We're going to build a small tethered underwater robot for rental firms, 400 a year. Their customers look at hulls, moorings and fish nets, and most have never flown one. It will hit pilings, get dragged over decks and go back out the same afternoon. It has to send live forward video and move ahead, sideways and up and down. It also has to turn, and hold or change its tilt both ways. Fresh and salt water, down to 100 m, IP68.

I want 50 N ahead and 40 N astern from each thruster on a full battery. Supply is 14.8 V nominal, with about 1,300 W at full power. It should carry a 0.5 kg steel sampler. If power or the link goes, it must float up by itself, with or without the sampler. The firms keep their reels: the tether is a round 6.3 mm cable with two twisted pairs, carrying Ethernet. People will haul the robot back and lift it out by that cable, so allow for 150 N from behind or from above.

It goes in a transit case with 560 x 380 x 310 mm free, loose cable tucked in, and one person carries it, so 7 kg at most ready to dive. The crew must be able to switch it off without opening anything. They also change the battery and a broken propeller on the boat with simple hand tools, and I don't want them disconnecting thruster cables for either job. Bigger repairs can wait for the workshop.

---

**What the dive asks of it**

1. **Loads.** At 100 m, sea water presses with 1,025 × 9.81 × 100 = 1.0 MPa. Each thruster mount sees 50 N one way and 40 N the other. The tether pulls with 150 N, aft or up. With the hull open on deck, the loaded equipment tray, about 1 kg, must hold itself up.

2. **Six thrusters.** The brief asks for six independent motions, and five thrusters would tie two of them together. Two drives give surge and yaw, three upright units give heave, roll and pitch, and one gives sway. The weight sits 12 mm under the buoyancy, which rights the vehicle with at most 6.02 × 9.81 × 0.012 = 0.7 N m. One front thruster gives 50 × 0.11 = 5.5 N m, so the pilot can tilt it at will.

**A dry hull that is opened every day**

3. **A round tube.** A flat-sided box is easier to pack. But a 100 mm wide acrylic wall, 6.35 mm thick and clamped at its edges, would see 0.5 × 1.0 × (100/6.35)² = 124 MPa, and acrylic breaks near 70. The tube is cast acrylic, 114.3 mm outside and 101.6 inside. Its highest hoop stress is 12 MPa, at the bored seal lands. Even an endless tube of this wall buckles only at 2 × 3,000/0.86 × (6.35/108)³ = 1.4 MPa, and here the flanges also hold both ends round.

4. **Ends.** The flat window is 12.7 mm thick over a 90 mm opening: 1.26 × (45/12.7)² = 16 MPa. Half that thickness would see 63 MPa, too close to the 70 at which acrylic breaks. The aluminium rear cap has a 6 mm web with ten fittings. The holes raise its stress locally, so it needs a pressure test.

5. **Open from the front.** If the rear opened, ten fittings and seven cables would move at each battery change. Instead the rear cap, flange and tray stay on the frame, screwed to a forked mount, and the tube slides off ahead. Two O-rings per flange seal it, squeezed 17 % on lands bored to 104.2 mm, since a cast bore strays by 1 mm. A vent lets the air through. The tray's front leg stops 2 mm short of the front flange, because the warm tray grows and the tube shortens at depth, by less than 4.8/3,000 × 298 = 0.5 mm.

**Thrust without a shaft seal**

6. **Flooded motors.** A dry motor needs a seal that holds 1.0 MPa on a turning shaft in sandy water. A flooded one has no pressure difference. Stator and magnets are coated, and the shaft runs in water-wetted plastic sleeves.

7. **Propeller and motor.** The blades sweep an annulus from 40 to 76 mm, 0.00328 m². For 50 N in a duct, water must leave at √(50/(1,000 × 0.00328)) = 3.9 m/s. A 74 mm pitch at 3,800 rpm gives 4.7 m/s before slip. The ideal power is 50 × 3.9/2 = 98 W, or 0.25 N m. The motor gives 0.35 N m for long and 0.5 at peak, which leaves room for losses without a gearbox.

8. **Thrust path.** Ahead, the rotor base presses on the rear sleeve's flange at about 50/64 = 0.8 MPa. Astern, a collar on the shaft presses on the front one. Four arms take the load to the duct, 12.5 N each.

**A frame that meets the piling first**

9. **Panels and bars.** Two 5 mm ABS panels stand 318 mm apart on two 20 mm aluminium bars and six rods. ABS weighs almost nothing in water. One large moulded shell would need a mould nearly half a metre long for 400 pieces a year. The ducts lie between the panels, though the rear one's lip and tail cone hang up to 14 mm below their sloping edge, and the window sits 27 mm behind their front edges. Rods clamp metal bushes, so the plastic cannot creep under their screws.

**Hauling by the cable**

10. **Tow bar.** A cord strop runs from a clamp on the tether to a sheave at the middle of the top rear rod. At 150 N a 6 mm rod like the others would see 150 × 316/4 / 21.2 = 559 MPa and bend. At 10 mm it is 121 MPa. Behind the clamp the tether lies in a slack bight, so its potted joint carries no pull.

**Coming up by itself**

11. **Trim.** Ready to dive it weighs 6.02 kg and displaces 6.29 litres, so it rises with 2.6 N in fresh water. Foam beside the deck, a stern float and two 118 g leads set the trim. As modelled, the steel sampler replaces the leads: 270 + 215 − 436 leaves 49 g of lift.

**Current and cables**

12. **Supply.** A 5 Ah pack feeds a 150 A solid-state switch, a 90 A fuse and six controllers of 25 A. A knob in the rear cap works the switch from outside. Each 6.3 mm thruster cable is tied to the frame and potted twice in its penetrator: once round the jacket, once round the separate cores, so a nicked jacket cannot leak into the hull.

**Making**

- Nozzle, motor base, nose cone, tail cone and propellers: injection moulded polycarbonate. Six thrusters make 2,400 sets a year. Shapes need draft, and radial holes are mostly drilled in jigs.
- Panels, deck, cradles, rear mount and tray pieces: laser-cut flat sheet, joined by tabs, slots, screws and, on the tray, cement.
- Cross bars: sawn from 20 mm extrusion and tapped. Rods, vent, penetrators, rotor parts and shafts: turned.
- Tube: sawn and bored. Flanges: turned and milled. Window and rear cap: milled.
- Controller boards: FR4, etched and fitted with their parts.
- Bought: wound stators, magnets, sleeves, seals, the other electronics, battery, foam, leads and screws.

**Assembly and service**

1. Bond the stator, splice and pot the cable, press in the sleeves, then fit rotor, collar, propeller and nose cone. Snap the tail cone into the duct and screw in the motor.
2. Fix deck, cradles and rear mount to the bars. Screw the five thin rods to one panel, add the deck and close with the second panel. Mount the thrusters.
3. Build the tray, screw it to the rear flange, mate the plugs, close the cap and screw this chassis to the fork.
4. Slide in the battery, snap on the camera leg, push on the tube, close the vent and strap the tube down. Fit the tow bar, then the tether's clamp and the cable ties.
5. Battery change: knob off, straps slack, vent open, lever the tube off at the rear flange's notches, unhook the camera leg, unplug the pack, open its strap and slide it out ahead.
6. Propeller change: knob off, two pins free the tail cone, then two screws.

**Check against the brief**

Five changes called for below are not yet in the model that follows, and all five hold up its release: Ethernet converters, sampler foam, tether plug with the strop's shackle, more cable ties, and deeper panels at the rear duct. The trim has to be reworked with them.

- Depth 100 m, IP68: to be tested, the rear cap above all.
- Pilings and decks: not shown. The panels must reach below the rear duct's lip and tail cone; then drop and drag tests follow, stern float included.
- Salt water: not shown. The rotor rings are painted mild steel, and a soak must prove the paint.
- Six motions: met by the layout. Forward video: met on a tether of up to 100 m. A camera looks through the window, and a computer on the tray sends its picture up the tether by Ethernet. Twisted-pair Ethernet is specified for 100 m of cable, and a dive to 100 m needs more, so video at full depth is missed, and so is steering, which comes down the same link. A long-reach Ethernet converter must go on the tray and another at the reel; room on the tray has to be worked out.
- 50 N ahead, 40 N astern: to be tested. At 14.8 V instead of 16, expect 50 × (14.8/16)² = 43 N ahead.
- 14.8 V, about 1,300 W: met in current, 90 × 14.8 = 1,332 W. Heat is not shown: the fuse runs at its full rating beside six controllers in a closed tube, and their temperatures have to be worked out. Six motors at peak need 1,194 W at their shafts alone, so the autopilot limits the sum.
- Floating up: a lost link sets all drives to neutral. Without the sampler the vehicle alone rises with 2.6 N, but with its tether this is not shown: 270 g over 100 m allows 2.7 g a metre in water, so the firms must tell us their cable's weight. With the sampler it is missed: the lift is only 0.5 N in fresh water, less at depth as the hull shrinks, and only with the leads off, which means unscrewing the rod that they sit on. With the leads on it sinks: 270 − 436 = −166 g. So the sampler must bring 0.5 litre of the deck's foam, which lifts 0.5 × (1,000 − 130) = 435 g, and the leads can stay; its place has to be worked out.
- Tether, 150 N: met in the tow bar (121 MPa, yield 240), the panels' holes (75/(5 × 6) = 2.5 MPa, yield near 40) and the clamp (300 N). Strop, shackle and sheave are to be tested.
- Case: missed. The vehicle itself fits, at 335 × 494 × 272 mm, but the tether has no plug outside the hull, so its reel stays attached. A plug for 100 m in the slack bight and a shackle in the strop must free it, so that the case can close; their places and weight have to be worked out, since they hang at the stern and tilt the trim. Spare cable loops stand outside the port panel and above the frame, and can snag until they are tucked in. More ties must hold them between the panels, clear of the ducts; their route has to be worked out.
- 7 kg: met without the sampler, 6.02 kg with cables and trim. With the sampler and its foam it is 6.59 kg, and the other changes must stay within the 0.41 kg left, which is to be weighed.
- Switching off, battery and propeller on the boat: met by the steps above, with no thruster cable disconnected, except that refitting the tube over the sagging tray is unproven.
- Volume: the processes suit 400 a year. Not costed.

Trade-offs I accept:

- The pack holds 74 Wh, which is 3.4 minutes at full power or an hour at 74 W.
- Lifted by its tether, the vehicle hangs nose down.
- The stern float stands 11 mm behind the panels and takes the knocks from astern.
- Sand will wear the sleeves; how fast is still open and needs a running test.
- A new thruster, or a new piece of tether between plug and hull, means opening the rear cap in the workshop.
- With the tube off, I estimate that the battery sinks about 4 mm as the fork bends. The camera leg has 1 mm of room in the tube, so a hand must lift the tray as the tube goes on. That is to be tested.

design.py (build123d, millimetres) builds the pieces and their assembly, and ends with product, the parts list, where each made piece names the folder of its shop programs. Its other words: bodies: what moves as one, the first standing still; joins: how the copies of a body hold; joints: a tree, each at 0 in the pose drawn; cables: drawn only; order: each copy with the way it comes from, and how far; show: about six seconds of the product at work; yearly: how many are made in a year; spec: the ratings, loads, sizes and flows of such a product; drives: what moves each axis; tools: tool points with their payload; balances: it walks, flies, swims or balances. Part 1 of 3:

FILE: design.py
"""Six-thruster underwater vehicle. x points to port, y aft from the panels' front edge, z up from their feet."""
import math

from build123d import *


# ---------------------------------------------------------------- enclosure
TUBE_OD, TUBE_ID, TUBE_L, TUBE_LEAD = 114.3, 101.6, 298, (0.8, 2)  # 4 inch series
LAND_D, LAND_L, LAND_RUN_OUT = 104.2, 19.3, 2.2  # the seals run on bored lands, since a cast bore strays by 1
TUBE_Z = 194
WINDOW_Y, WINDOW_T = 27, 12.7
WINDOW_TURN = 13  # nothing clocks the front flange
LIP_T, PISTON_L, PISTON_D, PISTON_LEAD = 8, 19, 103.95, (0.7, 2)
FLANGE_BORE, FLANGE_RELIEF, FLANGE_WEB = 89, 96, 4.5
RIM_BORE, RIM_T, RIM_PCD = 86, 5, 92  # the piston's end carries the tray on four M3 screws
PRY_ANGLES, PRY_DEPTH, PRY_GAP = (30, 210), 4, 2  # notches for a lever between lip and tube
GROOVE_D, GROOVE_W, GROOVES = 100.1, 3.4, (3.5, 10.5)  # for O-rings, squeezed 17%; from the lip
SEAL_BORE, SEAL_CORD, SEAL_STRETCH = 98, 2.5, 1.02  # stretched, a ring hugs its groove and passes under the tube's lead-in
FACE_SEAL_R, FACE_GROOVE_W, FACE_GROOVE_H = 48, 2.8, 1.55  # for a 94 x 2 O-ring
CAP_PCD, CAP_SCREWS, CAP_HOLE = 108, 6, 3.2
CAP_T, CAP_RELIEF, CAP_EDGE = 10, 4, 0.3
PORT_D, PORT_SEAT_D, SEAT_H = 10.2, 14, 1.15  # O-ring seats lie in the cap, not under the heads
PORT_RING_R, PORT_INNER_Z = 31, 11
PORTS = [(PORT_RING_R * math.cos(a), PORT_RING_R * math.sin(a)) for a in (math.radians(22.5 + 45 * k) for k in range(8))]
PORTS += [(0, PORT_INNER_Z), (0, -PORT_INNER_Z)]  # x, z from the tube's axis
THRUSTER_PORTS, TETHER_PORT, VENT_PORT, SENSOR_PORT, SWITCH_PORT = (0, 3, 7, 4, 9, 5), 1, 2, 8, 6
BOLT_D, BOLT_L, BOLT_AF, BOLT_HEAD, BOLT_PLAIN = 10, 15, 16, 8, 3.5  # M10 x 1.5
CUP_D, CUP_H, HEAD_BEVEL = 11, 6, 1.3  # the jacket is potted in the cup, and stops on its floor
CORE_BORE, WELL_D, WELL_H = 5.4, 6.6, 14  # only the cores go on, into a well that is potted from inside
PHASE_D, PHASE_R, PAIR_D, PAIR_R = 2.2, 1.4, 1.2, 1.1  # three cores of 1.3 square millimetres, or the tether's two pairs, and the circles that they are spread on
VENT_D, VENT_DRILL, VENT_THREAD, VENT_SEAT_D, VENT_CLEAR, VENT_PLAIN = 6, 5, 12, 10, 6.6, 3.5
PLUG_D, PLUG_H, PLUG_L, PLUG_PLAIN, PLUG_TIP = 14, 7, 10, 2.5, 0.7
EDGE, LEAD_IN = 0.5, 0.3  # chamfers on turned edges and at press fits
TUBE_Y = WINDOW_Y + WINDOW_T + LIP_T
CAP_Y = TUBE_Y + TUBE_L + LIP_T  # the rear cap's inner face

# ---------------------------------------------------------------- frame
SPAN = 318  # between the side panels
PANEL_T = 5
PLATE_T = 6  # deck and cradles
TAB_PLAY = 0.5
M2_HOLE, M25_HOLE, M3_HOLE, M5_HOLE, M8_HOLE = 2.4, 2.9, 3.4, 5.5, 8.4
LENGTH = 483
PANEL_TOP = [(0, 270), (220, 264), (LENGTH, 215)]  # an arc
PANEL_LOWER = [(LENGTH, 94, 30), (410, 37, 80), (294, 12, 4), (300, 0, 4), (153, 0, 12), (126, 11, 40), (0, 124, 30)]  # y, z, radius
PANEL_TOP_R = (14, 26)
PANEL_WINDOWS = [
    [(25, 218, 8), (86, 218, 5), (113, 253, 5), (25, 254, 12)],
    [(138, 219, 4), (274, 219, 4), (243, 246, 6), (168, 251, 6)],
    [(30, 133, 4), (116, 54, 4), (117, 133, 6)],
    [(153, 49, 6), (198, 38, 40), (272, 38, 10), (272, 117, 8), (153, 117, 8)],
    [(303, 237, 5), (308, 209, 20), (345, 133, 20), (385, 112, 20), (454, 112, 8), (448, 199, 8)],
    [(304, 52, 5), (404, 60, 30), (458, 96, 4), (336, 96, 10), (312, 130, 6), (290, 130, 6), (290, 72, 10)],
    [(92, 153, 8), (150, 134, 20), (264, 134, 8), (264, 186, 8), (218, 201, 20), (158, 201, 20), (92, 184, 8)],  # behind the front thrusters
]
ROD_D, ROD_THREAD = 6, 8
RODS = [(19, 258), (16, 131), (122, 27), (281, 24), (468, 128)]  # y, z
TOW_BAR, TOW_D = (464, 201), 10  # the top rear rod is thicker, since the tether pulls at its middle: 121 MPa at 150 N
ROD_ENDS = [*RODS, TOW_BAR]
BUSH_D, BUSH_BORE, BUSH_FLANGE = 6, 4.2, (10, 1)  # rod and screw clamp a metal bush, not the panel
ROD_L = SPAN - 2 * BUSH_FLANGE[1]
ROD_COLLAR, TOW_COLLAR = (12, 8), (18, 8)  # DIN 705 A6, and a light one for the tow bar
BAR, BAR_Z = 20, 110
BAR_Y = (132, CAP_Y + CAP_T - BAR / 2)  # the rear bar ends flush with the rear cap
BAR_BORE, BAR_THREAD, BAR_CORNER = 4.2, 10, 1.5
SLOT_W, SLOT_LIP, SLOT_INNER, SLOT_DEPTH, SLOT_FLOOR = 6.2, 1.8, 12, 6.5, 4.8  # 20 series, slot 6
NUT_NECK, NUT_BODY = 1.2, 4
DECK_Z = BAR_Z + BAR / 2
DECK_TOP = DECK_Z + PLATE_T
DECK_W, DECK_FRONT, DECK_REAR, DECK_SCREW_X = 170, 112, 386, 73
DECK_WINDOWS = [(48, 230, 40, 92), (-48, 230, 40, 92), (0, 262, 28, 50), (0, 312, 86, 26), (0, 156, 86, 22)]  # x, y, width, length
CRADLE_W, CRADLE_TONGUE, CRADLE_SCREW_X, CRADLE_ARC = 126, 116, 48, 60
CRADLE_ARCH = (76, 20)  # left open against the bar, between the screws
CRADLE_Y = [y - BAR / 2 for y in BAR_Y]  # their rear faces
MOUNT_T, MOUNT_W, MOUNT_SCREW_X, MOUNT_PAD_Z, MOUNT_END_R = 8, 84, 32, 84, 19
MOUNT_Y = BAR_Y[1] + BAR / 2 + MOUNT_T  # its rear face
YOKE_ARM, YOKE_SHOULDER, YOKE_KNEE_Z = 18, 4, 168  # above the deck the mount forks, and holds the rear cap by four of its screws
STRIP_T, STRIP_LEG = 1.5, 5
STRAP_W, STRAP_T, STRAP_X, STRAP_Y = 20, 1.5, 56, (162, 298)
TIE_W, TIE_T, TIE_HEAD, TIE_HOLE, TIE_PITCH = 3.6, 1, (5, 4), 4.5, 8.8  # a cable tie through two holes holds each thruster's cable to the frame

# ---------------------------------------------------------------- trim and tether
SLAB_W, SLAB_L, SLAB_T, SLAB_TOP = 73, BAR_Y[1] - BAR_Y[0] - BAR, 22, DECK_TOP + 1  # a foam slab each side of the deck
FLOAT = (60, 90)  # a net float on the tow bar, to starboard of the thimble
WEIGHT_ROD, WEIGHT_X, WEIGHT = 3, -30, (32, 14)  # two leads behind the sideways thruster
PAYLOAD_AT = (-16, 250)  # strapped under the deck here, a payload stands in for the leads and leaves the trim as it is
THIMBLE, THIMBLE_ROOT_R, STROP_D, STROP_TAIL = (28, 8), 9, 3, 15  # on the centre line; a cord strop leads round it from the tether's clamp
FLOAT_X = -(THIMBLE[1] + FLOAT[1]) / 2 - 0.1
CLAMP, CLAMP_SQUEEZE, CLAMP_AT, TETHER_END = (13, 10, 22), 0.3, (-135, 385, 225), (-230, 220, 341)
TETHER_TIE_X = 24  # the slack tether is tied across the tow bar here
THREADED_ON = 0.2  # play of thimble and leads on their rods

# ---------------------------------------------------------------- tray (heights from the tube's axis)
TRAY_T, TRAY_W, TRAY_Z = 3, 98, -5
TRAY_TOP = TRAY_Z + TRAY_T
TRAY_END_PLAY = 2  # between front leg and front flange, since the tube shortens at depth and the warm tray grows
TRAY_FRONT, TRAY_REAR = TUBE_Y + PISTON_L + TRAY_END_PLAY, TUBE_Y + TUBE_L - PISTON_L
TRAY_TAB_X, TRAY_TAB_W = 18, 12
REAR_LEG_T, LEG_SLOT, CEMENT_GAP = 5, 3.7, 0.2
LEG_FACE = TRAY_REAR - REAR_LEG_T
ROOT_SCREW_X, ROOT_SLOT, ROOT_NUT_SLOT, ROOT_NUT_Y = 33, (3.2, 10.5), (5.7, 2.6), LEG_FACE - 5.5  # two M3 screws draw the tray to the rear leg, by nuts in T-slots
RIB_X, RIB_Y, RIB_TIP, RIB_KNEE, RIB_FOOT = 25.5, (74, 230, 252), -12, 245, (-40, -24)  # two ribs prop the tray from the foot of the rear leg
RIB_TABS, RIB_FOOT_TAB, RIB_NOTCH = (84, 172, 214), 10, (5.2, 4.4)
HOOK_X, HOOK_W, HOOK_SLIT, HOOK_L, HOOK_BARB, HOOK_NOSE, HOOK_PLAY = 39.5, 2.5, 2, 16, 0.8, 4, 0.2  # two hooks on the tray hold the front leg
TRAY_STRIP_T, TRAY_STRIP_L = 2.5, 200  # foam on the tray's edges; the tube squeezes it by a third
LEG_D, LEG_RIM, LEG_RAIL = 99.5, 5, 10
LEG_WINDOW_R, LEG_WINDOW_Z = 41, 12  # in the rear leg, for the tether's and the sensor's plugs
STANDOFF_H, STANDOFF_X, STANDOFF_Y = 25, 34, (80, 140)
SHELF_W, SHELF_FRONT, SHELF_L = 78, 73, 92
SHELF_Z = TRAY_TOP + STANDOFF_H
COMPUTER_Y, COMPUTER_HOLES, COMPUTER_LIFT = 126, (49, 58), 4  # Raspberry Pi hole pattern
COMPUTER_HOLE, COMPUTER_TOP = 2.75, COMPUTER_LIFT + 1.4  # its screws go in from above, since the cemented ribs run under them
AUTOPILOT_Y, AUTOPILOT, PAD_T = 119, (50, 81, 15), 1.5
REGULATOR_Y, REGULATOR = 174, (26, 14, 8)
BLOCK_Y, BLOCK, BLOCK_PITCH, BLOCK_HOLE_X, BLOCK_FOOT = 204, (84, 40, 15), 11, 38, 7
BUS_T, BLOCK_ROW, TAP_X, STUD_X, STUD_Y, STUD_L = 2, 14, 28, 12, -8, 10  # from the block's middle
FUSE, FUSE_BORE, LUG_T, LUG_D, LUG_L = (22, 20, 11), 10.5, 1.5, 8.5, 24
STUD_SLEEVE_D, STUD_HEAD = 10.3, (13, 1.5, 2.5)  # the fuse's stud is isolated: its head (across flats, height above the tray, thickness) lies in the block's plastic
LUG_SEAT = BLOCK_FOOT + BUS_T + FUSE[2]
BATTERY_Y, BATTERY, BATTERY_STRAP_Y, BATTERY_PAD = 142.5, (43, 135, 33), 126, (40, 120, 5)
BATTERY_Z = TRAY_Z - BATTERY_PAD[2] - BATTERY[2]
XT90, XT90_PIN, XT90_PITCH, SOCKET_L, BATTERY_LEAD = (19, 8, 6), 8, 11, 12, 6
GRIP = 0.02  # by which plugs and sleeves are tight, a side
SWITCH, SWITCH_Z, SWITCH_SCREW_X, SWITCH_PLUG_X = (46, 20, 26), -33, 18, 8  # width, height, length ahead of the rear leg
SIGNAL_PLUG, NETWORK_PLUG = (7.5, 4.2, 4, 3), (11.7, 8, 13, 8)  # width, height, length inside and outside its socket
AUTOPILOT_SOCKETS = [(13.5, 4.5), (-13.5, 4.5), (4.5, 4.5), (-4.5, 4.5), (4.5, 10), (-4.5, 10), (-13.5, 10), (13.5, 10)]  # x, z: six controllers, sensor, main switch
NETWORK_SOCKET = (-18, -54.5, COMPUTER_LIFT + 7.4)
CAMERA_Z, CAMERA_HOLES = -22, (21, 12.5)
ESC, ESC_PITCH, ESC_Y = (25, 50, 1.6), 31, 284
FET_Y, CAN_Y, CAN_H, FET_ROOM = (2, 9.6), -11, 12.2, (6.2, 14.6, 1.1)
SINK_Y, SINK, SINK_BASE, SINK_PAD_T, FINS, FIN_T = 6.5, (22, 20, 10), 2, 1.5, 6, 1
BOARD_PAD_Y, BOARD_PAD = 11, (22, 11, 2)  # it keeps the board's underside off the tray
SLEEVE_T, SLEEVE_L = 0.4, 39
SLEEVE_W, SINK_Z = ESC[0] + 2 * SLEEVE_T, ESC[2] + SINK_PAD_T
ESC_LIFT = TRAY_T / 2 + SLEEVE_T + BOARD_PAD[2]  # of a board's underside, from the tray's middle
ESC_SUPPLY_X, ESC_PHASE_PITCH, ESC_PAD_Y, ESC_LEAD_HOLE = 8, 8, 22, 2.2
BULLET_D, BULLET_PIN, BULLET_L = 5, (3.5, 7), (10, 6)  # lengths of socket and plug
BULLET_X, BULLET_Z, BULLET_HOLE = 29, 8, 5.2  # the outer sets' middles; from the tray's middle

# ---------------------------------------------------------------- thruster (z toward the nose from the inlet, pad on +x)
HUB_R, NOSE_Z, TAIL_Z = 20, 46, -67
DRAFT = 0.7
SLOPE = math.tan(math.radians(DRAFT))
NOZZLE_R, NOZZLE_L, LIP_R = 48, 42, 1.6
THROAT_R, THROAT_Z, EXIT_R, EXIT_LAND, INLET_BOW = 39, -22, 40.8, 1.8, 0.4  # a flatter inlet keeps the wall under 6.3
PAD_X, PAD_Z, PAD_R, PAD_PCD, PAD_LOBE_R, PAD_POCKET = 49.5, -23.5, 13.5, 19, 4.6, 8.5
INSERT_D, INSERT_L = 4, 5
GATE_Y, GATE_Z, GATE_SPOT = -3.7, -12.8, (3.3, 0.3)  # the gate's stub is drilled below the pad's face
ARM_SCREW_Z, ARM_SCREW_X, ARM_PILOT, ARM_CLEAR, ARM_SINK = -5.5, 47.4, 2.2, 2.7, 6.2
FOOT_X, FOOT_W, FOOT_H = (37.5, 44.4), 6.4, 8
FOOT_PLAY, ARM_PILOT_DEPTH = 0.2, 5.6
ARM_ROOT, ARM_TIP, ARM_T = (19, 11.9, 12.6), (39, -5.3, 7.2), 3.6  # x, z, chord
BASE_Z, BASE_RIDGE, BASE_WALL = (5, 18.5), 11.2, 2
WEB_Z = (9.5, 12)
POST_R, POST_END, POST_STEP_R, POST_BORE = 5, -15.5, 6.2, 6.2  # the bearing tube, as moulded
COLLAR_WELL = (6, 7.6, 17)  # inner and outer radius, top
KEY_ANGLE, KEY_NOTCH = 135, 4
NOSE_WALL, NOSE_SCREW_R, NOSE_SEAT_Z, NOSE_BOSS_Z, NOSE_POCKET_D, NOSE_PILOT = 1.8, 14, 23, 17, 6.2, 2.4
NOSE_POCKET_L = 8  # the pockets run out through the flank
CABLE_D, CABLE_NOTCH = 6.3, 5.6  # the nose cone's notch squeezes the jacket on to a saddle in the motor base's rim
CABLE_Z = BASE_Z[1] + CABLE_NOTCH / 2
TAIL_RIM_Z, TAIL_WALL, TAIL_FLAT = -25, 1.8, 1.4
STRUT_T, STRUT_Z, FINGER_R, FINGER_Z = 2.2, (-34, -40.5), (39.4, 40.7), -22.6
BARB_H, BARB_Z, CATCH_D = 0.5, -25.6, 3.2
BARB_RAMPS = (0.7, 0, 0, 0.7)  # the two that face the pad are ramped at 45 degrees, so two pins free the cone
CATCH_Z = BARB_Z + 0.85
SHAFT_D, SHAFT_RUN_D, SHAFT_PRESS_D, SHAFT_Z = 5, 4.94, 5.05, (-22, 19)  # the press seat is knurled
SHAFT_NECK_D, SHAFT_NECK_W = 4.4, 3.6
SLEEVE_SEAT, SLEEVE_FLANGE, SLEEVE_SHANK = 7, 11, 3  # H7, reamed through; the sleeves are sold oversize for it
END_PLAY = 0.1
COLLAR_D, COLLAR_H = 10, 6
COLLAR_Z = WEB_Z[1] + 1 + END_PLAY
STATOR_D, STACK_Z, TEETH = 28, (-13.5, 0.5), 9
YOKE_R, TOOTH_W, SHOE_T, END_TURN = 7, 2.8, 1.2, 2.5
LEAD_R, LEAD_D, LEAD_HOLE, LEAD_TOP = 10, 3.6, 3.8, 16.5  # the stator's three tails pass the web in one sleeve, which plugs the hole
CORES_D, JACKET_R = 2.2, 10.5  # the jacket ends here; its cores turn down to the tails
SPLICE_ARC, SPLICE_R, SPLICE_WALL, SPLICE_TOP, SPLICE_LEVEL = 120, (6.2, 16.5), 1.7, 27, 26.6  # a walled pocket under the nose, in which the joints are potted
WELL_DRAFT = 1.2  # on the walls and holes under the nose
MAGNETS, MAGNET_ARC, AIR_GAP = 12, 23, 0.5
RING_OD, RING_ID, RING_Z = 35.6, 33, (-19.5, 3)
SPIGOT_D, SPIGOT_H, BOSS_D = 33.02, 2.5, SLEEVE_FLANGE  # knurled; plating and anodising make it 0.08 tight
BOSS_Z = POST_END - 1 - END_PLAY
PROP_SCREW_R, FLUSH_R, FLUSH_D = 10, 10.5, 6
PROP_R, PROP_PITCH, BLADES, BLADE_Z = 38, 74, 3, -16
PROP_RIM_Z, PROP_END_T, PROP_BORE = 4, 2, 35.8
BLADE_ROWS = [(-32, 33.5, 0.4), (-23, 36.6, 0.8), (-12, PROP_R, 1), (0, PROP_R, 1), (12, PROP_R, 0.9), (23, PROP_R, 0.7), (32, 37.4, 0.4)]  # angle, tip radius, fullness
BLADE_ROOT_T, BLADE_TIP_T, BLADE_FOOT, HUB_DRAFT = 2.8, 1.8, (-23.8, -8), 1

THRUSTER_X = SPAN / 2 - PAD_X
LIFT_Y, LIFT_Z = 61, 191
DRIVE_Y, DRIVE_Z = 272, 176
SWAY_X, SWAY_Y = -5, 200  # the middle of its pad
THRUSTERS = [
    Plane((THRUSTER_X, LIFT_Y, LIFT_Z), (1, 0, 0), (0, 0, 1)),
    Plane((-THRUSTER_X, LIFT_Y, LIFT_Z), (-1, 0, 0), (0, 0, 1)),
    Plane((THRUSTER_X, DRIVE_Y, DRIVE_Z), (1, 0, 0), (0, -1, 0)),
    Plane((-THRUSTER_X, DRIVE_Y, DRIVE_Z), (-1, 0, 0), (0, -1, 0)),
    Plane((0, MOUNT_Y + PAD_X, MOUNT_PAD_Z - PAD_Z), (0, -1, 0), (0, 0, 1)),
    Plane((SWAY_X + PAD_Z, SWAY_Y, DECK_Z - PAD_X), (0, 0, 1), (-1, 0, 0)),
]
REVERSED = (1, 3)  # the starboard pair
LIFT_TIE, DRIVE_TIE = (99, LIFT_Z + CABLE_Z), (DRIVE_Y - CABLE_Z, 201)  # y, z on the panels
REAR_TIE, SWAY_TIE = (56, MOUNT_Y + CABLE_D / 2), (-74, 284)  # x, y on the deck
TETHER_TIE_Z = (TOW_D + CABLE_D) / 2 + TIE_HEAD[1]  # above the tow bar's axis
PAD_HOLES = [(PAD_PCD / 2 * a, PAD_PCD / 2 * b) for a, b in ((1, 0), (0, 1), (-1, 0), (0, -1))]
ON_BASE = (Align.CENTER, Align.CENTER, Align.MIN)
HANGING = (Align.CENTER, Align.CENTER, Align.MAX)


# ================================================================ shared sketches
def polar(radius, degrees):
    return radius * math.cos(math.radians(degrees)), radius * math.sin(math.radians(degrees))


def round_corners(corners):
    """Rounds the sketch in hand at each (x, y, radius)."""
    for x, y, radius in corners:
        fillet(vertices().sort_by_distance((x, y, 0))[0], radius)


def outline(corners):
    """A face through corners (x, y, radius)."""
    with BuildSketch(mode=Mode.PRIVATE) as sketch:
        with BuildLine():
            Polyline(*[c[:2] for c in corners], close=True)
        make_face()
        round_corners([c for c in corners if c[2]])
    return sketch.sketch


def section(points):
    """A half section through points (r, z), to revolve about z."""
    return Face(Wire.make_polygon([(r, 0, z) for r, z in points]))


def pad_holes(x, y):
    with Locations(*[(x + a, y + b) for a, b in PAD_HOLES]):
        Circle(M3_HOLE / 2, mode=Mode.SUBTRACT)


def tie_holes(place, angle):
    with Locations(place), PolarLocations(TIE_PITCH / 2, 2, angle):
        Circle(TIE_HOLE / 2, mode=Mode.SUBTRACT)


# ================================================================ frame
CAP_HOLES = [polar(CAP_PCD / 2, 360 / CAP_SCREWS * k) for k in range(CAP_SCREWS)]
TOP_HOLES, YOKE_HOLES = CAP_HOLES[1:3], [CAP_HOLES[0], *CAP_HOLES[3:]]


def make_side_panel():
    with BuildPart() as part:
        with BuildSketch():
            with BuildLine():
                ThreePointArc(*PANEL_TOP)
                Polyline(PANEL_TOP[-1], *[c[:2] for c in PANEL_LOWER], PANEL_TOP[0])
            make_face()
            round_corners([*PANEL_LOWER, (*PANEL_TOP[0], PANEL_TOP_R[0]), (*PANEL_TOP[-1], PANEL_TOP_R[1])])
            for window in PANEL_WINDOWS:
                add(outline(window), mode=Mode.SUBTRACT)
            with Locations(*ROD_ENDS):
                Circle(BUSH_D / 2, mode=Mode.SUBTRACT)
            with Locations(*[(y, BAR_Z) for y in BAR_Y]):
                Circle(M5_HOLE / 2, mode=Mode.SUBTRACT)
            pad_holes(LIFT_Y, LIFT_Z + PAD_Z)
            pad_holes(DRIVE_Y - PAD_Z, DRIVE_Z)
            tie_holes(LIFT_TIE, 90)
            tie_holes(DRIVE_TIE, 0)
        extrude(amount=PANEL_T, dir=(0, 0, 1))
    return part.part


def make_deck():
    with BuildPart() as part:
        with BuildSketch():
            with Locations((0, (DECK_FRONT + DECK_REAR) / 2)):
                RectangleRounded(DECK_W, DECK_REAR - DECK_FRONT, 6)
            # notches for the front cradle and the rear mount, a slot for the rear cradle
            with Locations((0, CRADLE_Y[0])):
                Rectangle(CRADLE_TONGUE + TAB_PLAY, 20, align=(Align.CENTER, Align.MAX), mode=Mode.SUBTRACT)
            with Locations((0, MOUNT_Y - MOUNT_T)):
                Rectangle(MOUNT_W + TAB_PLAY, 30, align=(Align.CENTER, Align.MIN), mode=Mode.SUBTRACT)
            with Locations((0, CRADLE_Y[1] - PLATE_T / 2)):
                Rectangle(CRADLE_TONGUE + TAB_PLAY, PLATE_T + 2 * TAB_PLAY, mode=Mode.SUBTRACT)
            for x, y, width, length in DECK_WINDOWS:
                with Locations((x, y)):
                    RectangleRounded(width, length, 8, mode=Mode.SUBTRACT)
            with Locations(*[(s * (STRAP_X + PLATE_T / 2), y) for s in (1, -1) for y in STRAP_Y]):
                RectangleRounded(PLATE_T, STRAP_W + 4, 1.5, mode=Mode.SUBTRACT)
            with Locations(*[(s * DECK_SCREW_X, y) for s in (1, -1) for y in BAR_Y]):
                Circle(M5_HOLE / 2, mode=Mode.SUBTRACT)
            pad_holes(SWAY_X, SWAY_Y)
            tie_holes(REAR_TIE, 90)
            tie_holes(SWAY_TIE, 0)
        extrude(amount=PLATE_T)
    return part.part


def make_cradle():
    """Drawn about the tube's axis."""
    seat_r = TUBE_OD / 2 + STRIP_T
    top, shoulder, bottom = -seat_r * math.cos(math.radians(CRADLE_ARC)), DECK_TOP - TUBE_Z, BAR_Z - BAR / 2 - TUBE_Z
    half = [(CRADLE_TONGUE / 2, bottom, 3), (CRADLE_TONGUE / 2, shoulder, 0), (CRADLE_W / 2, shoulder, 1), (CRADLE_W / 2, top, 5)]
    with BuildPart() as part:
        with BuildSketch():
            add(outline(half + [(-x, y, r) for x, y, r in half[::-1]]))
            Circle(seat_r, mode=Mode.SUBTRACT)
            with Locations((0, bottom)):
                RectangleRounded(CRADLE_ARCH[0], 2 * CRADLE_ARCH[1], 12, mode=Mode.SUBTRACT)
            with Locations(*[(s * CRADLE_SCREW_X, BAR_Z - TUBE_Z) for s in (1, -1)]):
                Circle(M5_HOLE / 2, mode=Mode.SUBTRACT)
        extrude(amount=PLATE_T)
    return part.part


def make_rear_mount():
    """It carries the rear thruster below the bar, passes the deck's notch and forks behind the rear cap, so that the frame holds cap, flange and tray while the tube is off."""
    inner, outer, top = (CAP_PCD - YOKE_ARM) / 2, (CAP_PCD + YOKE_ARM) / 2, TUBE_Z + YOKE_ARM / 2
    half = [(MOUNT_END_R, MOUNT_PAD_Z - MOUNT_END_R, 12), (MOUNT_W / 2, BAR_Z - BAR / 2, 8), (MOUNT_W / 2, DECK_TOP, 0), (MOUNT_W / 2 + YOKE_SHOULDER, DECK_TOP, 1),
            (outer, YOKE_KNEE_Z, 40), (outer, top, 8)]
    with BuildPart() as part:
        with BuildSketch():
            add(outline(half + [(-x, y, r) for x, y, r in half[::-1]]))
            with Locations((0, TUBE_Z + inner)):
                SlotCenterToCenter(2 * inner, 2 * inner, rotation=90, mode=Mode.SUBTRACT)
            round_corners([(s * inner, top, 8) for s in (1, -1)])
            with Locations((0, TUBE_Z)), Locations(*YOKE_HOLES):
                Circle(M3_HOLE / 2, mode=Mode.SUBTRACT)
            with Locations(*[(s * MOUNT_SCREW_X, BAR_Z) for s in (1, -1)]):
                Circle(M5_HOLE / 2, mode=Mode.SUBTRACT)
            pad_holes(0, MOUNT_PAD_Z)
        extrude(amount=MOUNT_T)
    return part.part


def bar_profile():
    face, lip, floor = BAR / 2, BAR / 2 - SLOT_LIP, BAR / 2 - SLOT_DEPTH
    half = [(face + 1, SLOT_W / 2, 0), (lip, SLOT_W / 2, 0.4), (lip, SLOT_INNER / 2, 0.4), (floor + (SLOT_INNER - SLOT_FLOOR) / 2, SLOT_INNER / 2, 0.6), (floor, SLOT_FLOOR / 2, 0.6)]
    with BuildSketch(mode=Mode.PRIVATE) as sketch:
        RectangleRounded(BAR, BAR, BAR_CORNER)
        slot = outline(half + [(x, -y, r) for x, y, r in half[::-1]])
        with PolarLocations(0, 4):
            add(slot, mode=Mode.SUBTRACT)
        Circle(BAR_BORE / 2, mode=Mode.SUBTRACT)
    return sketch.sketch


def make_cross_bar():
    with BuildPart() as part:
        extrude(bar_profile(), SPAN)
        with Locations((0, 0, 0), (0, 0, SPAN)):
            Cylinder(2.5, 2 * BAR_THREAD, mode=Mode.SUBTRACT)  # M5
    return part.part


def rod(d):
    with BuildPart() as part:
        Cylinder(d / 2, ROD_L, align=ON_BASE)
        chamfer(part.edges().filter_by(GeomType.CIRCLE), 0.2)
        with Locations(Plane.XY.offset(ROD_L), Plane.YX):
            Hole(2, ROD_THREAD)  # M4
            Hole(1.65, ROD_THREAD + 3)
    return part.part


def make_cross_rod():
    return rod(ROD_D)


def make_tow_bar():
    return rod(TOW_D)


# ================================================================ enclosure
def make_tube():
    land, (lead_r, lead_z) = LAND_D / 2, TUBE_LEAD
    end = [(TUBE_OD / 2, 0), (land + lead_r, 0), (land, lead_z), (land, LAND_L), (TUBE_ID / 2, LAND_L + LAND_RUN_OUT)]
    with BuildPart() as part:
        revolve(section(end + [(r, TUBE_L - z) for r, z in end[::-1]]), Axis.Z)
    return part.part


RIM_HOLES = [polar(RIM_PCD / 2, 45 + 90 * k) for k in range(4)]


def make_flange():
    """The cap's face is z = 0; the piston points to -z."""
    outer, piston, bore, relief, rim, end = TUBE_OD / 2, PISTON_D / 2, FLANGE_BORE / 2, FLANGE_RELIEF / 2, RIM_BORE / 2, -LIP_T - PISTON_L
    with BuildPart() as part:
        revolve(section([(bore + EDGE, 0), (outer - EDGE, 0), (outer, -EDGE), (outer, -LIP_T), (piston, -LIP_T), (piston, end + PISTON_LEAD[1]), (piston - PISTON_LEAD[0], end),
                         (rim + EDGE, end), (rim, end + EDGE), (rim, end + RIM_T), (relief, end + RIM_T), (relief, -FLANGE_WEB), (bore, -FLANGE_WEB), (bore, -EDGE)]), Axis.Z)
        for start in GROOVES:
            with BuildSketch(Plane.XY.offset(-LIP_T - start)):
                Circle(outer)
                Circle(GROOVE_D / 2, mode=Mode.SUBTRACT)
            extrude(amount=-GROOVE_W, mode=Mode.SUBTRACT)
        with BuildSketch():
            Circle(FACE_SEAL_R + FACE_GROOVE_W / 2)
            Circle(FACE_SEAL_R - FACE_GROOVE_W / 2, mode=Mode.SUBTRACT)
        extrude(amount=-FACE_GROOVE_H, mode=Mode.SUBTRACT)
        with PolarLocations(CAP_PCD / 2, CAP_SCREWS):
            Hole(1.5)  # M3
        with Locations(*[(x, y, end) for x, y in RIM_HOLES]):
            Cylinder(1.5, RIM_T, align=ON_BASE, mode=Mode.SUBTRACT)  # M3
        with BuildSketch(Plane.XY.offset(-LIP_T)):
            with PolarLocations(outer, len(PRY_ANGLES), PRY_ANGLES[0]):
                Rectangle(2 * PRY_DEPTH, outer)
        extrude(amount=PRY_GAP, mode=Mode.SUBTRACT)
    return part.part


def make_window():
    with BuildPart() as part:
        Cylinder(TUBE_OD / 2, WINDOW_T, align=ON_BASE)
        with PolarLocations(CAP_PCD / 2, CAP_SCREWS):
            Hole(CAP_HOLE / 2)
    return part.part


def make_rear_cap():
    with BuildPart() as part:
        Cylinder(TUBE_OD / 2, CAP_T, align=ON_BASE)
        chamfer(part.faces().sort_by(Axis.Z)[-1].edges(), CAP_EDGE)
        Cylinder(FLANGE_BORE / 2, CAP_RELIEF, align=ON_BASE, mode=Mode.SUBTRACT)
        with Locations(*[(-x, z, CAP_T) for x, z in PORTS]):
            CounterBoreHole(PORT_D / 2, PORT_SEAT_D / 2, SEAT_H)
        with PolarLocations(CAP_PCD / 2, CAP_SCREWS):
            Hole(CAP_HOLE / 2)
    return part.part


def port_bolt():
    """The M10 body of every fitting in the rear cap; its head bears on z = 0."""
    corner, shank = BOLT_AF / math.sqrt(3), BOLT_D / 2
    with BuildPart(mode=Mode.PRIVATE) as part:
        with BuildSketch():
            RegularPolygon(BOLT_AF / 2, 6, major_radius=False)
        extrude(amount=BOLT_HEAD)
        revolve(section([(BOLT_AF / 2 - EDGE, BOLT_HEAD), (corner + EDGE, BOLT_HEAD), (corner + EDGE, BOLT_HEAD - HEAD_BEVEL)]), Axis.Z, mode=Mode.SUBTRACT)
        revolve(section([(0, 0), (shank, 0), (shank, 1 - BOLT_L), (shank - 1, -BOLT_L), (0, -BOLT_L)]), Axis.Z)
    return part.part


def make_penetrator():
    """A cup for the jacket, a step that stops it, and a well for the stripped cores."""
    with BuildPart() as part:
        add(port_bolt())
        with Locations((0, 0, BOLT_HEAD)):
            CounterBoreHole(CORE_BORE / 2, CUP_D / 2, CUP_H)
        with Locations(Plane.YX.offset(BOLT_L)):
            Hole(WELL_D / 2, WELL_H)
    return part.part


def make_vent_bolt():
    with BuildPart() as part:
        add(port_bolt())
        with Locations((0, 0, BOLT_HEAD)):
            CounterBoreHole(VENT_DRILL / 2, VENT_SEAT_D / 2, SEAT_H)
            Hole(VENT_CLEAR / 2, VENT_PLAIN)
            Hole(VENT_D / 2, VENT_THREAD)  # M6
    return part.part


def make_vent_plug():
    knob, stem = PLUG_D / 2, VENT_D / 2
    with BuildPart() as part:
        revolve(section([(0, PLUG_H), (knob - EDGE, PLUG_H), (knob, PLUG_H - EDGE), (knob, EDGE), (knob - EDGE, 0), (stem, 0), (stem, PLUG_TIP - PLUG_L), (stem - PLUG_TIP, -PLUG_L), (0, -PLUG_L)]), Axis.Z)
    return part.part


# ================================================================ tray
BATTERY_SLOT_X = BATTERY[0] / 2 + TRAY_T / 2
WIRE_SLOT_Y, WIRE_SLOT = 245, (62, 24)  # the main leads and the lower controllers' leads pass here
TRAY_WINDOWS = [(95, 28, 34), (152, 28, 22), (BLOCK_Y, 34, 26)]  # y, width, length: between the ribs, under the computer and the block
CONTROLLERS = [(1, 1), (-1, 1), (1, -1), (-1, -1), (0, 1), (0, -1)]  # to port or starboard, above or below the tray
BULLETS = [(lane * BULLET_X + phase * ESC_PHASE_PITCH, TRAY_Z + TRAY_T / 2 + side * BULLET_Z) for lane, side in CONTROLLERS for phase in (-1, 0, 1)]  # x, z


def make_main_tray():
    front, catch, outer = TRAY_FRONT + TRAY_T, TRAY_FRONT - HOOK_PLAY, HOOK_X + HOOK_W
    hook = [(HOOK_X, front + HOOK_L), (HOOK_X, catch), (HOOK_X - HOOK_BARB, catch), (HOOK_X - HOOK_BARB, catch - 1), (HOOK_X + HOOK_BARB, catch - HOOK_NOSE), (outer, catch - HOOK_NOSE), (outer, front + HOOK_L)]
    with BuildPart() as part:
        with BuildSketch():
            with Locations((0, (front + LEG_FACE) / 2)):
                Rectangle(TRAY_W, LEG_FACE - front)
            with Locations(*[(s * TRAY_TAB_X, (TRAY_FRONT + TRAY_REAR) / 2) for s in (1, -1)]):
                Rectangle(TRAY_TAB_W, TRAY_REAR - TRAY_FRONT)
            # sprung hooks for the front leg; two fingers spread them
            for s in (1, -1):
                with Locations((s * (HOOK_X + HOOK_W / 2), front)), GridLocations(HOOK_W + HOOK_SLIT, 1, 2, 1):
                    SlotOverall(2 * HOOK_L, HOOK_SLIT, rotation=90, mode=Mode.SUBTRACT)
                Polygon(*[(s * x, y) for x, y in hook[::s]], align=None)
            with Locations(*[(s * ROOT_SCREW_X, LEG_FACE) for s in (1, -1)]):
                Rectangle(*ROOT_SLOT, align=(Align.CENTER, Align.MAX), mode=Mode.SUBTRACT)
            with Locations(*[(s * ROOT_SCREW_X, ROOT_NUT_Y) for s in (1, -1)]):
                Rectangle(*ROOT_NUT_SLOT, align=(Align.CENTER, Align.MAX), mode=Mode.SUBTRACT)
            with Locations(*[(s * RIB_X, y) for s in (1, -1) for y in RIB_TABS]):
                Rectangle(TRAY_T + CEMENT_GAP, TRAY_TAB_W + CEMENT_GAP, mode=Mode.SUBTRACT)
            with Locations(*[(s * STANDOFF_X, y) for s in (1, -1) for y in STANDOFF_Y], (BLOCK_HOLE_X, BLOCK_Y), (-BLOCK_HOLE_X, BLOCK_Y)):
                Circle(M3_HOLE / 2, mode=Mode.SUBTRACT)
            with Locations((0, COMPUTER_Y)), GridLocations(*COMPUTER_HOLES, 2, 2):
                Circle(M25_HOLE / 2, mode=Mode.SUBTRACT)
            with Locations((BATTERY_SLOT_X, BATTERY_STRAP_Y), (-BATTERY_SLOT_X, BATTERY_STRAP_Y)):
                RectangleRounded(TRAY_T, STRAP_W + 3, 0.8, mode=Mode.SUBTRACT)
            with Locations((0, WIRE_SLOT_Y)):
                RectangleRounded(*WIRE_SLOT, 4, mode=Mode.SUBTRACT)
            for y, width, length in TRAY_WINDOWS:
                with Locations((0, y)):
                    RectangleRounded(width, length, 8, mode=Mode.SUBTRACT)
            with Locations((0, ESC_Y + SINK_Y)):
                with GridLocations(ESC_PITCH, 1, 2, 1):
                    RectangleRounded(ESC_PITCH - SLEEVE_W, TIE_W + 3, 0.8, mode=Mode.SUBTRACT)
                with GridLocations(2 * ESC_PITCH + SLEEVE_W + TRAY_T - 0.6, 1, 2, 1):
                    RectangleRounded(TRAY_T - 0.6, TIE_W + 3, 0.8, mode=Mode.SUBTRACT)
        extrude(amount=TRAY_T)
    return part.part


def make_tray_rib():
    """Cemented under the tray beside the battery, it passes below the controllers and bears on the rear leg in front of the flange's rim. x runs aft, y up.
    With the tube off, the pair carries the loaded tray, 1 kg, at about 3 MPa, and its nose sags 1 mm."""
    (front, rear, bend), (low, high) = RIB_Y, RIB_FOOT
    with BuildPart() as part:
        with BuildSketch():
            add(outline([(front, TRAY_Z, 0), (front, RIB_TIP, 3), (RIB_KNEE, low, 60), (LEG_FACE, low, 0), (LEG_FACE, high, 0), (bend, high, 15), (rear, TRAY_Z, 0)]))
            with Locations(*[(y, TRAY_Z) for y in RIB_TABS]):
                Rectangle(TRAY_TAB_W, 2 * TRAY_T)
            with Locations((LEG_FACE, (low + high) / 2)):
                Rectangle(2 * REAR_LEG_T, RIB_FOOT_TAB)
            # pockets that keep the computer's nuts from turning, with room for the screws' tips
            with Locations((COMPUTER_Y, TRAY_Z)), GridLocations(COMPUTER_HOLES[1], 1, 2, 1):
                RectangleRounded(RIB_NOTCH[0], 2 * RIB_NOTCH[1], 1.5, mode=Mode.SUBTRACT)
        extrude(amount=TRAY_T)
    return part.part


def make_upper_tray():
    with BuildPart() as part:
        with BuildSketch():
            with Locations((0, SHELF_FRONT + SHELF_L / 2)):
                RectangleRounded(SHELF_W, SHELF_L, 4)
            with Locations(*[(s * STANDOFF_X, y) for s in (1, -1) for y in STANDOFF_Y]):
                Circle(M3_HOLE / 2, mode=Mode.SUBTRACT)
        extrude(amount=TRAY_T)
    return part.part


def tab_slots():
    with Locations(*[(s * TRAY_TAB_X, TRAY_Z + TRAY_T / 2) for s in (1, -1)]):
        Rectangle(TRAY_TAB_W + TAB_PLAY, LEG_SLOT, mode=Mode.SUBTRACT)


def make_front_leg():
    """A ring with a rail for the tray's tabs and hooks, and a seat for the camera under it."""
    with BuildPart() as part:
        with BuildSketch():
            with BuildSketch(mode=Mode.PRIVATE) as openings:
                Circle(LEG_D / 2 - LEG_RIM)
                with Locations((0, TRAY_Z + TRAY_T / 2)):
                    Rectangle(LEG_D, LEG_RAIL, mode=Mode.SUBTRACT)
                with Locations((0, TRAY_Z)):
                    Rectangle(CAMERA_HOLES[0] + 9, CAMERA_HOLES[1] / 2 + 4.5 + TRAY_Z - CAMERA_Z, align=(Align.CENTER, Align.MAX), mode=Mode.SUBTRACT)
                fillet(openings.vertices(), 2.5)
            Circle(LEG_D / 2)
            add(openings.sketch, mode=Mode.SUBTRACT)
            tab_slots()
            with Locations((0, TRAY_Z + TRAY_T / 2)), GridLocations(2 * HOOK_X + HOOK_W + HOOK_BARB, 1, 2, 1):
                Rectangle(HOOK_W + HOOK_BARB + 2 * HOOK_PLAY, LEG_SLOT, mode=Mode.SUBTRACT)
            with Locations((0, CAMERA_Z)), GridLocations(*CAMERA_HOLES, 2, 2):
                Circle(M2_HOLE / 2, mode=Mode.SUBTRACT)
        extrude(amount=TRAY_T)
    return part.part


def make_rear_leg():
    """A bulkhead that is screwed to the rear flange and holds the tray with its ribs, the bullet sockets and the main switch."""
    with BuildPart() as part:
        with BuildSketch():
            with BuildSketch(mode=Mode.PRIVATE) as opening:
                Circle(LEG_WINDOW_R)
                with Locations((0, LEG_WINDOW_Z)):
                    Rectangle(LEG_D, LEG_D, align=(Align.CENTER, Align.MAX), mode=Mode.SUBTRACT)
                fillet(opening.vertices(), 4)
            Circle(LEG_D / 2)
            add(opening.sketch, mode=Mode.SUBTRACT)
            tab_slots()
            with Locations(*[(s * RIB_X, sum(RIB_FOOT) / 2) for s in (1, -1)]):
                Rectangle(LEG_SLOT, RIB_FOOT_TAB + CEMENT_GAP, mode=Mode.SUBTRACT)
            with Locations(*RIM_HOLES, *[(s * x, z) for s in (1, -1) for x, z in ((SWITCH_SCREW_X, SWITCH_Z), (ROOT_SCREW_X, TRAY_Z + TRAY_T / 2))]):
                Circle(M3_HOLE / 2, mode=Mode.SUBTRACT)
            with Locations(*BULLETS):
                Circle(BULLET_HOLE / 2, mode=Mode.SUBTRACT)
            with Locations((SWITCH_PLUG_X, SWITCH_Z)):
                RectangleRounded(SIGNAL_PLUG[0] + 2.5, SIGNAL_PLUG[1] + 2.5, 1.5, mode=Mode.SUBTRACT)
        extrude(amount=REAR_LEG_T)
    return part.part


def make_controller_board():
    with BuildPart() as part:
        with BuildSketch():
            RectangleRounded(*ESC[:2], 1)
            with Locations((ESC_SUPPLY_X, -ESC_PAD_Y), (-ESC_SUPPLY_X, -ESC_PAD_Y), *[(k * ESC_PHASE_PITCH, ESC_PAD_Y) for k in (-1, 0, 1)]):
                Circle(ESC_LEAD_HOLE / 2, mode=Mode.SUBTRACT)
        extrude(amount=ESC[2])
    return part.part


# ================================================================ thruster
STRUT_ANGLES = (45, 135, 225, 315)
ARM_ANGLES = (0, 90, 180, 270)


def radial(degrees, radius, z):
    """A plane that faces outward at that place."""
    return Plane((*polar(radius, degrees), z), (0, 0, 1), (*polar(1, degrees), 0))


def make_nozzle(drilled=True):
    """A foil-section duct; the radial holes are drilled after moulding."""
    lip_r, throat = NOZZLE_R - LIP_R, (THROAT_R, THROAT_Z)
    inlet = (lip_r - LIP_R * math.cos(math.radians(30)), -LIP_R / 2)
    with BuildPart() as part:
        with BuildSketch(Plane.XZ):
            with BuildLine():
                ThreePointArc((NOZZLE_R, -LIP_R), (lip_r, 0), inlet)
                SagittaArc(inlet, throat, -INLET_BOW)
                TangentArc(throat, (EXIT_R, -NOZZLE_L), tangent=(SLOPE, -1))
                Polyline((EXIT_R, -NOZZLE_L), (EXIT_R + EXIT_LAND, -NOZZLE_L), (NOZZLE_R, -LIP_R))
            make_face()
        revolve(axis=Axis.Z)
        # mounting pad: four M3 inserts, crosswise 19 apart
        with BuildPart(mode=Mode.PRIVATE) as pad:
            with BuildSketch(radial(0, PAD_X, PAD_Z)) as plan:
                Circle(PAD_R)
                with Locations(((ARM_SCREW_Z - PAD_Z) / 2, 0)):
                    SlotCenterToCenter(ARM_SCREW_Z - PAD_Z, 2 * PAD_LOBE_R)
                fillet(plan.vertices().filter_by_position(Axis.X, PAD_R - 2, PAD_R - 0.1), 4)
            extrude(amount=THROAT_R - PAD_X, taper=-1.5)
            revolve(section([(0, 0), (lip_r, 0), (lip_r, -LIP_R), (THROAT_R + 3, THROAT_Z), (EXIT_R + EXIT_LAND / 2, -NOZZLE_L), (0, -NOZZLE_L)]), Axis.Z, mode=Mode.SUBTRACT)
        add(pad.part)
        with BuildSketch(radial(0, PAD_X, PAD_Z)):
            RectangleRounded(PAD_POCKET, PAD_POCKET, 1, rotation=45)
            with PolarLocations(PAD_PCD / 2, 4, 45):
                RectangleRounded(4.6, 6.4, 1.6)  # coring between the inserts
        extrude(amount=THROAT_R + 4 - PAD_X, taper=1.5, mode=Mode.SUBTRACT)
        with Locations(radial(0, PAD_X, PAD_Z)), Locations(*PAD_HOLES):
            Cylinder(INSERT_D / 2, INSERT_L + 1, align=HANGING, mode=Mode.SUBTRACT)
        # seats for the four arms, open toward the inlet
        with BuildSketch(Plane.XY.offset(ARM_SCREW_Z - FOOT_H / 2)):
            with PolarLocations(FOOT_X[1] + FOOT_PLAY / 2 - 5, 4):
                Rectangle(10, FOOT_W + FOOT_PLAY)
        extrude(amount=12, taper=-DRAFT, mode=Mode.SUBTRACT)
        with Locations(radial(0, NOZZLE_R, ARM_SCREW_Z)):
            CounterSinkHole(ARM_CLEAR / 2, ARM_SINK / 2, 5, counter_sink_angle=90)
        # grooves for the tail cone's fingers
        with BuildSketch(Plane.XY.offset(FINGER_Z)):
            with PolarLocations(FINGER_R[1] + FOOT_PLAY - 2, 4, STRUT_ANGLES[0]):
                Rectangle(4, STRUT_T + FOOT_PLAY)
        extrude(amount=-NOZZLE_L, taper=-DRAFT, mode=Mode.SUBTRACT)
        if drilled:
            with Locations(*[radial(angle, NOZZLE_R, ARM_SCREW_Z) for angle in ARM_ANGLES[1:]]):
                CounterSinkHole(ARM_CLEAR / 2, ARM_SINK / 2, 5, counter_sink_angle=90)
            with Locations(*[radial(angle, NOZZLE_R, CATCH_Z) for angle in STRUT_ANGLES]):
                Hole(CATCH_D / 2, 12)
            with Locations(Plane((PAD_X, GATE_Y, GATE_Z), z_dir=(1, 0, 0))):
                Hole(GATE_SPOT[0] / 2, GATE_SPOT[1])
    return part.part


def splice_plan(wall=0):
    """The potting pocket's outline on the web, less that wall."""
    inner, outer = SPLICE_R
    with BuildSketch(Plane.XY.offset(WEB_Z[1]), mode=Mode.PRIVATE) as sketch:
        Circle(outer - wall)
        Circle(inner + wall, mode=Mode.SUBTRACT)
        with PolarLocations(wall / math.sin(math.radians(SPLICE_ARC / 2)), 1):
            Polygon((0, 0), polar(3 * outer, -SPLICE_ARC / 2), polar(3 * outer, SPLICE_ARC / 2), align=None, mode=Mode.INTERSECT)
    return sketch.sketch

def make_motor_base(drilled=True):
    """Hub, web, bearing tube, potting pocket and arms in one moulding; the feet and the cable's hole are drilled and the tube is reamed afterwards."""
    (rear, front), (web_rear, web_front), (well_in, well_out, well_top) = BASE_Z, WEB_Z, COLLAR_WELL
    inner, bore, middle = HUB_R - BASE_WALL, POST_BORE / 2, (web_front + POST_END) / 2
    lean = lambda height, draft=DRAFT: math.tan(math.radians(draft)) * abs(height)
    well_lean = lean(well_top - web_front, WELL_DRAFT)
    with BuildPart() as part:
        revolve(section([
            (HUB_R, BASE_RIDGE), (HUB_R - lean(front - BASE_RIDGE, WELL_DRAFT), front), (inner + lean(front - web_front, WELL_DRAFT), front), (inner, web_front),
            (well_out, web_front), (well_out - well_lean, well_top), (well_in + well_lean, well_top), (well_in, web_front),
            (bore + lean(web_front - middle), web_front), (bore, middle), (bore + lean(middle - POST_END), POST_END),
            (POST_R - lean(STACK_Z[1] - POST_END), POST_END), (POST_R, STACK_Z[1]), (POST_STEP_R, STACK_Z[1]), (POST_STEP_R + lean(9), web_rear),
            (inner, web_rear), (inner + lean(web_rear - rear), rear), (HUB_R - lean(BASE_RIDGE - rear), rear)]), Axis.Z)
        if drilled:
            with Locations((0, 0, web_front)):
                Hole(SLEEVE_SEAT / 2, web_front - POST_END)
        # four swept foil arms, each with a foot that sits in the nozzle
        with BuildPart(mode=Mode.PRIVATE) as arm:
            for x, z, chord in (ARM_ROOT, ARM_TIP):
                with BuildSketch(radial(0, x, z)):
                    Ellipse(chord / 2, ARM_T / 2)
            loft()
            with BuildSketch(Plane.XY.offset(ARM_SCREW_Z)):
                with Locations((sum(FOOT_X) / 2, 0)):
                    Rectangle(FOOT_X[1] - FOOT_X[0], FOOT_W)
            extrude(amount=FOOT_H / 2, both=True, taper=DRAFT)
            if drilled:
                with Locations(radial(0, FOOT_X[1], ARM_SCREW_Z)):
                    Hole(ARM_PILOT / 2, ARM_PILOT_DEPTH)
        with PolarLocations(0, 4):
            add(arm.part)
        # bosses for the nose cone's screws
        with BuildSketch(Plane.XY.offset(web_front)):
            with PolarLocations(NOSE_SCREW_R, 2, 90):
                Circle(3.2)
                Rectangle(inner + 1 - NOSE_SCREW_R, 2.4, align=(Align.MIN, Align.CENTER))
        extrude(amount=NOSE_BOSS_Z - web_front, taper=DRAFT)
        with Locations((0, 0, web_rear)), PolarLocations(NOSE_SCREW_R, 2, 90):
            Cone(NOSE_PILOT / 2, NOSE_PILOT / 2 + lean(NOSE_BOSS_Z - web_rear), NOSE_BOSS_Z - web_rear, align=ON_BASE, mode=Mode.SUBTRACT)
        # potting pocket, closed all round to above the cable, which plugs a hole in its outer wall
        extrude(splice_plan(), SPLICE_TOP - web_front, taper=WELL_DRAFT)
        extrude(splice_plan(SPLICE_WALL), SPLICE_TOP - web_front, taper=-WELL_DRAFT, mode=Mode.SUBTRACT)
        if drilled:
            with Locations(radial(0, HUB_R, CABLE_Z)):
                Hole(CABLE_D / 2, HUB_R - JACKET_R)
        # way for the stator's lead-out; notch that drains the nose and passes the collar's key
        with Locations((LEAD_R, 0, web_rear)):
            Cylinder(LEAD_HOLE / 2, web_front - web_rear, align=ON_BASE, mode=Mode.SUBTRACT)
        with BuildSketch(Plane.XY.offset(COLLAR_Z + COLLAR_H / 2 - KEY_NOTCH / 2)):
            Rectangle(HUB_R + 2, KEY_NOTCH, rotation=KEY_ANGLE, align=(Align.MIN, Align.CENTER))
        extrude(amount=6, taper=-2, mode=Mode.SUBTRACT)
    return part.part


def ogive(radius, rim_z, tip_z, flat):
    """The half section of a cone whose flank is one arc, from a drafted rim to a small flat."""
    with BuildSketch(Plane.XZ, mode=Mode.PRIVATE) as sketch:
        with BuildLine():
            TangentArc((radius, rim_z), (flat, tip_z), tangent=(-2 * SLOPE, math.copysign(1, tip_z - rim_z)))
            Polyline((flat, tip_z), (0, tip_z), (0, rim_z), (radius, rim_z))
        make_face()
    return sketch.sketch


def make_nose_cone():
    rim = BASE_Z[1]
    with BuildPart() as part:
        revolve(ogive(HUB_R, rim, NOSE_Z, 1), Axis.Z)
        with BuildPart(mode=Mode.PRIVATE) as room:
            revolve(ogive(HUB_R - NOSE_WALL, rim, NOSE_Z - NOSE_WALL - 0.2, 1), Axis.Z)
            with BuildSketch(Plane.XY.offset(rim)):
                with PolarLocations(NOSE_SCREW_R + NOSE_POCKET_L / 2, 2, 90):
                    SlotCenterToCenter(NOSE_POCKET_L, NOSE_POCKET_D + 3)
            extrude(amount=NOSE_Z - rim, taper=-DRAFT, mode=Mode.SUBTRACT)
        add(room.part, mode=Mode.SUBTRACT)
        # two pilots enter the motor base and bear on its bosses
        with Locations((0, 0, rim)), PolarLocations(NOSE_SCREW_R, 2, 90):
            Cylinder(HUB_R - BASE_WALL - NOSE_SCREW_R - FOOT_PLAY, rim - NOSE_BOSS_Z, align=HANGING)
        with BuildSketch(Plane.XY.offset(NOSE_SEAT_Z)):
            with PolarLocations(NOSE_SCREW_R + NOSE_POCKET_L / 2, 2, 90):
                SlotCenterToCenter(NOSE_POCKET_L, NOSE_POCKET_D)
        extrude(amount=NOSE_Z - rim, taper=-DRAFT, mode=Mode.SUBTRACT)
        with BuildSketch(Plane.XY.offset(NOSE_BOSS_Z)):
            with PolarLocations(NOSE_SCREW_R, 2, 90):
                Circle(M3_HOLE / 2)
        extrude(amount=NOSE_SEAT_Z - NOSE_BOSS_Z, taper=WELL_DRAFT, mode=Mode.SUBTRACT)
        # the cable leaves on the pad's side, gripped when the two screws are tight
        with BuildSketch(radial(0, HUB_R + 1, CABLE_Z)):
            Circle(CABLE_NOTCH / 2)
            Polygon((0, CABLE_NOTCH / 2), (-CABLE_NOTCH, CABLE_NOTCH / 2 + 0.3), (-CABLE_NOTCH, -CABLE_NOTCH / 2 - 0.3), (0, -CABLE_NOTCH / 2), align=None)
        extrude(amount=-7, mode=Mode.SUBTRACT)
    return part.part


def strut_profile(ramp=0):
    """A tail strut's side view (r, z): from the rim out, then the finger and its barb."""
    (inner, outer), (front, rear) = FINGER_R, STRUT_Z
    return [(HUB_R - 0.9, TAIL_RIM_Z), (HUB_R, TAIL_RIM_Z), (inner - 0.15, front), (inner, FINGER_Z), (outer - 0.2, FINGER_Z), (outer + BARB_H + FOOT_PLAY, BARB_Z + 0.6),
            (outer + BARB_H + FOOT_PLAY, BARB_Z + ramp / 2), (outer, BARB_Z - ramp / 2), (outer - 0.2, rear), (HUB_R - 4, rear)]


def make_tail_cone():
    with BuildPart() as part:
        revolve(ogive(HUB_R, TAIL_RIM_Z, TAIL_Z, TAIL_FLAT), Axis.Z)
        for angle, ramp in zip(ARM_ANGLES, BARB_RAMPS):
            with BuildPart(mode=Mode.PRIVATE) as strut:
                with BuildSketch(Plane.XY.offset(FINGER_Z)):
                    with PolarLocations(NOZZLE_R / 2 + 4, 1, angle):
                        Rectangle(NOZZLE_R - 8, STRUT_T)
                extrude(amount=STRUT_Z[1] - FINGER_Z, taper=1.2)
                revolve(section(strut_profile(ramp)), Axis.Z, mode=Mode.INTERSECT)
            add(strut.part)
        revolve(ogive(HUB_R - TAIL_WALL, TAIL_RIM_Z, TAIL_Z + TAIL_WALL + 0.6, 1), Axis.Z, mode=Mode.SUBTRACT)
    return part.part


def blade_height(angle):
    return BLADE_Z - PROP_PITCH * angle / 360


def make_propeller():
    """A cup over the rotor with three helical blades, each flared into the hub."""
    floor, end, bore = SHAFT_Z[0], SHAFT_Z[0] - PROP_END_T, PROP_BORE / 2
    root_r, slope, (low, high) = HUB_R - 1, math.tan(math.radians(HUB_DRAFT)), BLADE_FOOT
    with BuildPart() as part:
        revolve(section([(0, end), (HUB_R - 0.6, end), (HUB_R - slope * (BLADE_Z - end - 0.5), end + 0.5), (HUB_R, BLADE_Z), (HUB_R - slope * (PROP_RIM_Z - BLADE_Z), PROP_RIM_Z),
                         (bore + slope * (PROP_RIM_Z - floor), PROP_RIM_Z), (bore, floor), (0, floor)]), Axis.Z)
        ribs = []
        for angle, tip_r, fullness in BLADE_ROWS:
            z, root, tip = blade_height(angle), fullness * BLADE_ROOT_T / 2, max(fullness * BLADE_TIP_T, 1) / 2
            rib = [(root_r, low), (HUB_R - 0.45, low), (HUB_R + 0.5, z - root), (tip_r, z - tip), (tip_r, z + tip), (HUB_R + 0.5, z + root), (HUB_R - 0.45, high), (root_r, high)]
            ribs.append(section(rib).rotate(Axis.Z, angle))
        blade = loft(ribs, mode=Mode.PRIVATE)
        with PolarLocations(0, BLADES):
            add(blade)
        with Locations((0, 0, floor)):
            with PolarLocations(PROP_SCREW_R, 2):
                Hole(M3_HOLE / 2, PROP_END_T)
            with PolarLocations(FLUSH_R, 2, 90):
                Hole(FLUSH_D / 2, PROP_END_T)
    return part.part


def make_reversed_propeller():
    with BuildPart() as part:
        add(make_propeller())
        mirror(about=Plane.XZ, mode=Mode.REPLACE)
    return part.part


def make_rotor_base():
    end, shoulder, outer, spigot = SHAFT_Z[0], RING_Z[0], RING_OD / 2, SPIGOT_D / 2
    face = shoulder + SPIGOT_H
    with BuildPart() as part:
        revolve(section([(0, end), (outer - EDGE, end), (outer, end + EDGE), (outer, shoulder), (spigot, shoulder), (spigot, face - EDGE), (spigot - LEAD_IN, face),
                         (BOSS_D / 2 + BOSS_Z - face, face), (BOSS_D / 2, BOSS_Z), (0, BOSS_Z)]), Axis.Z)
        with Locations(Plane.YX.offset(-end)):
            CounterSinkHole(SHAFT_D / 2, SHAFT_D / 2 + LEAD_IN, counter_sink_angle=90)
        with PolarLocations(PROP_SCREW_R, 2):
            Hole(1.5)  # M3
        with PolarLocations(FLUSH_R, 2, 90):
            Hole(FLUSH_D / 2)
    return part.part


def make_rotor_ring():
    (rear, front), outer, inner = RING_Z, RING_OD / 2, RING_ID / 2
    with BuildPart() as part:
        revolve(section([(inner + LEAD_IN, rear), (outer, rear), (outer, front), (inner, front), (inner, rear + LEAD_IN)]), Axis.Z)
    return part.part


def make_shaft():
    (rear, front), run, press, neck = SHAFT_Z, SHAFT_RUN_D / 2, SHAFT_PRESS_D / 2, SHAFT_NECK_D / 2
    screw = COLLAR_Z + COLLAR_H / 2
    with BuildPart() as part:
        revolve(section([(0, rear), (press - LEAD_IN, rear), (press, rear + LEAD_IN), (press, BOSS_Z), (run, BOSS_Z), (run, screw - SHAFT_NECK_W / 2), (neck, screw - SHAFT_NECK_W / 2),
                         (neck, screw + SHAFT_NECK_W / 2), (run, screw + SHAFT_NECK_W / 2), (run, front - LEAD_IN), (run - LEAD_IN, front), (0, front)]), Axis.Z)
    return part.part


# ================================================================ bought parts
def make_stator_core():
    """A stack of nine-tooth laminations."""
    (rear, front), outer = STACK_Z, STATOR_D / 2
    with BuildPart() as part:
        with BuildSketch(Plane.XY.offset(rear)):
            Circle(outer)
            Circle(outer - SHOE_T, mode=Mode.SUBTRACT)
            with PolarLocations(outer, TEETH, 180 / TEETH):
                Rectangle(4, 1.8, mode=Mode.SUBTRACT)
            with PolarLocations((POST_R + outer) / 2, TEETH):
                Rectangle(outer - POST_R - SHOE_T, TOOTH_W)
            Circle(YOKE_R)
            Circle(POST_R + 0.03, mode=Mode.SUBTRACT)
        extrude(amount=front - rear)
    return part.part
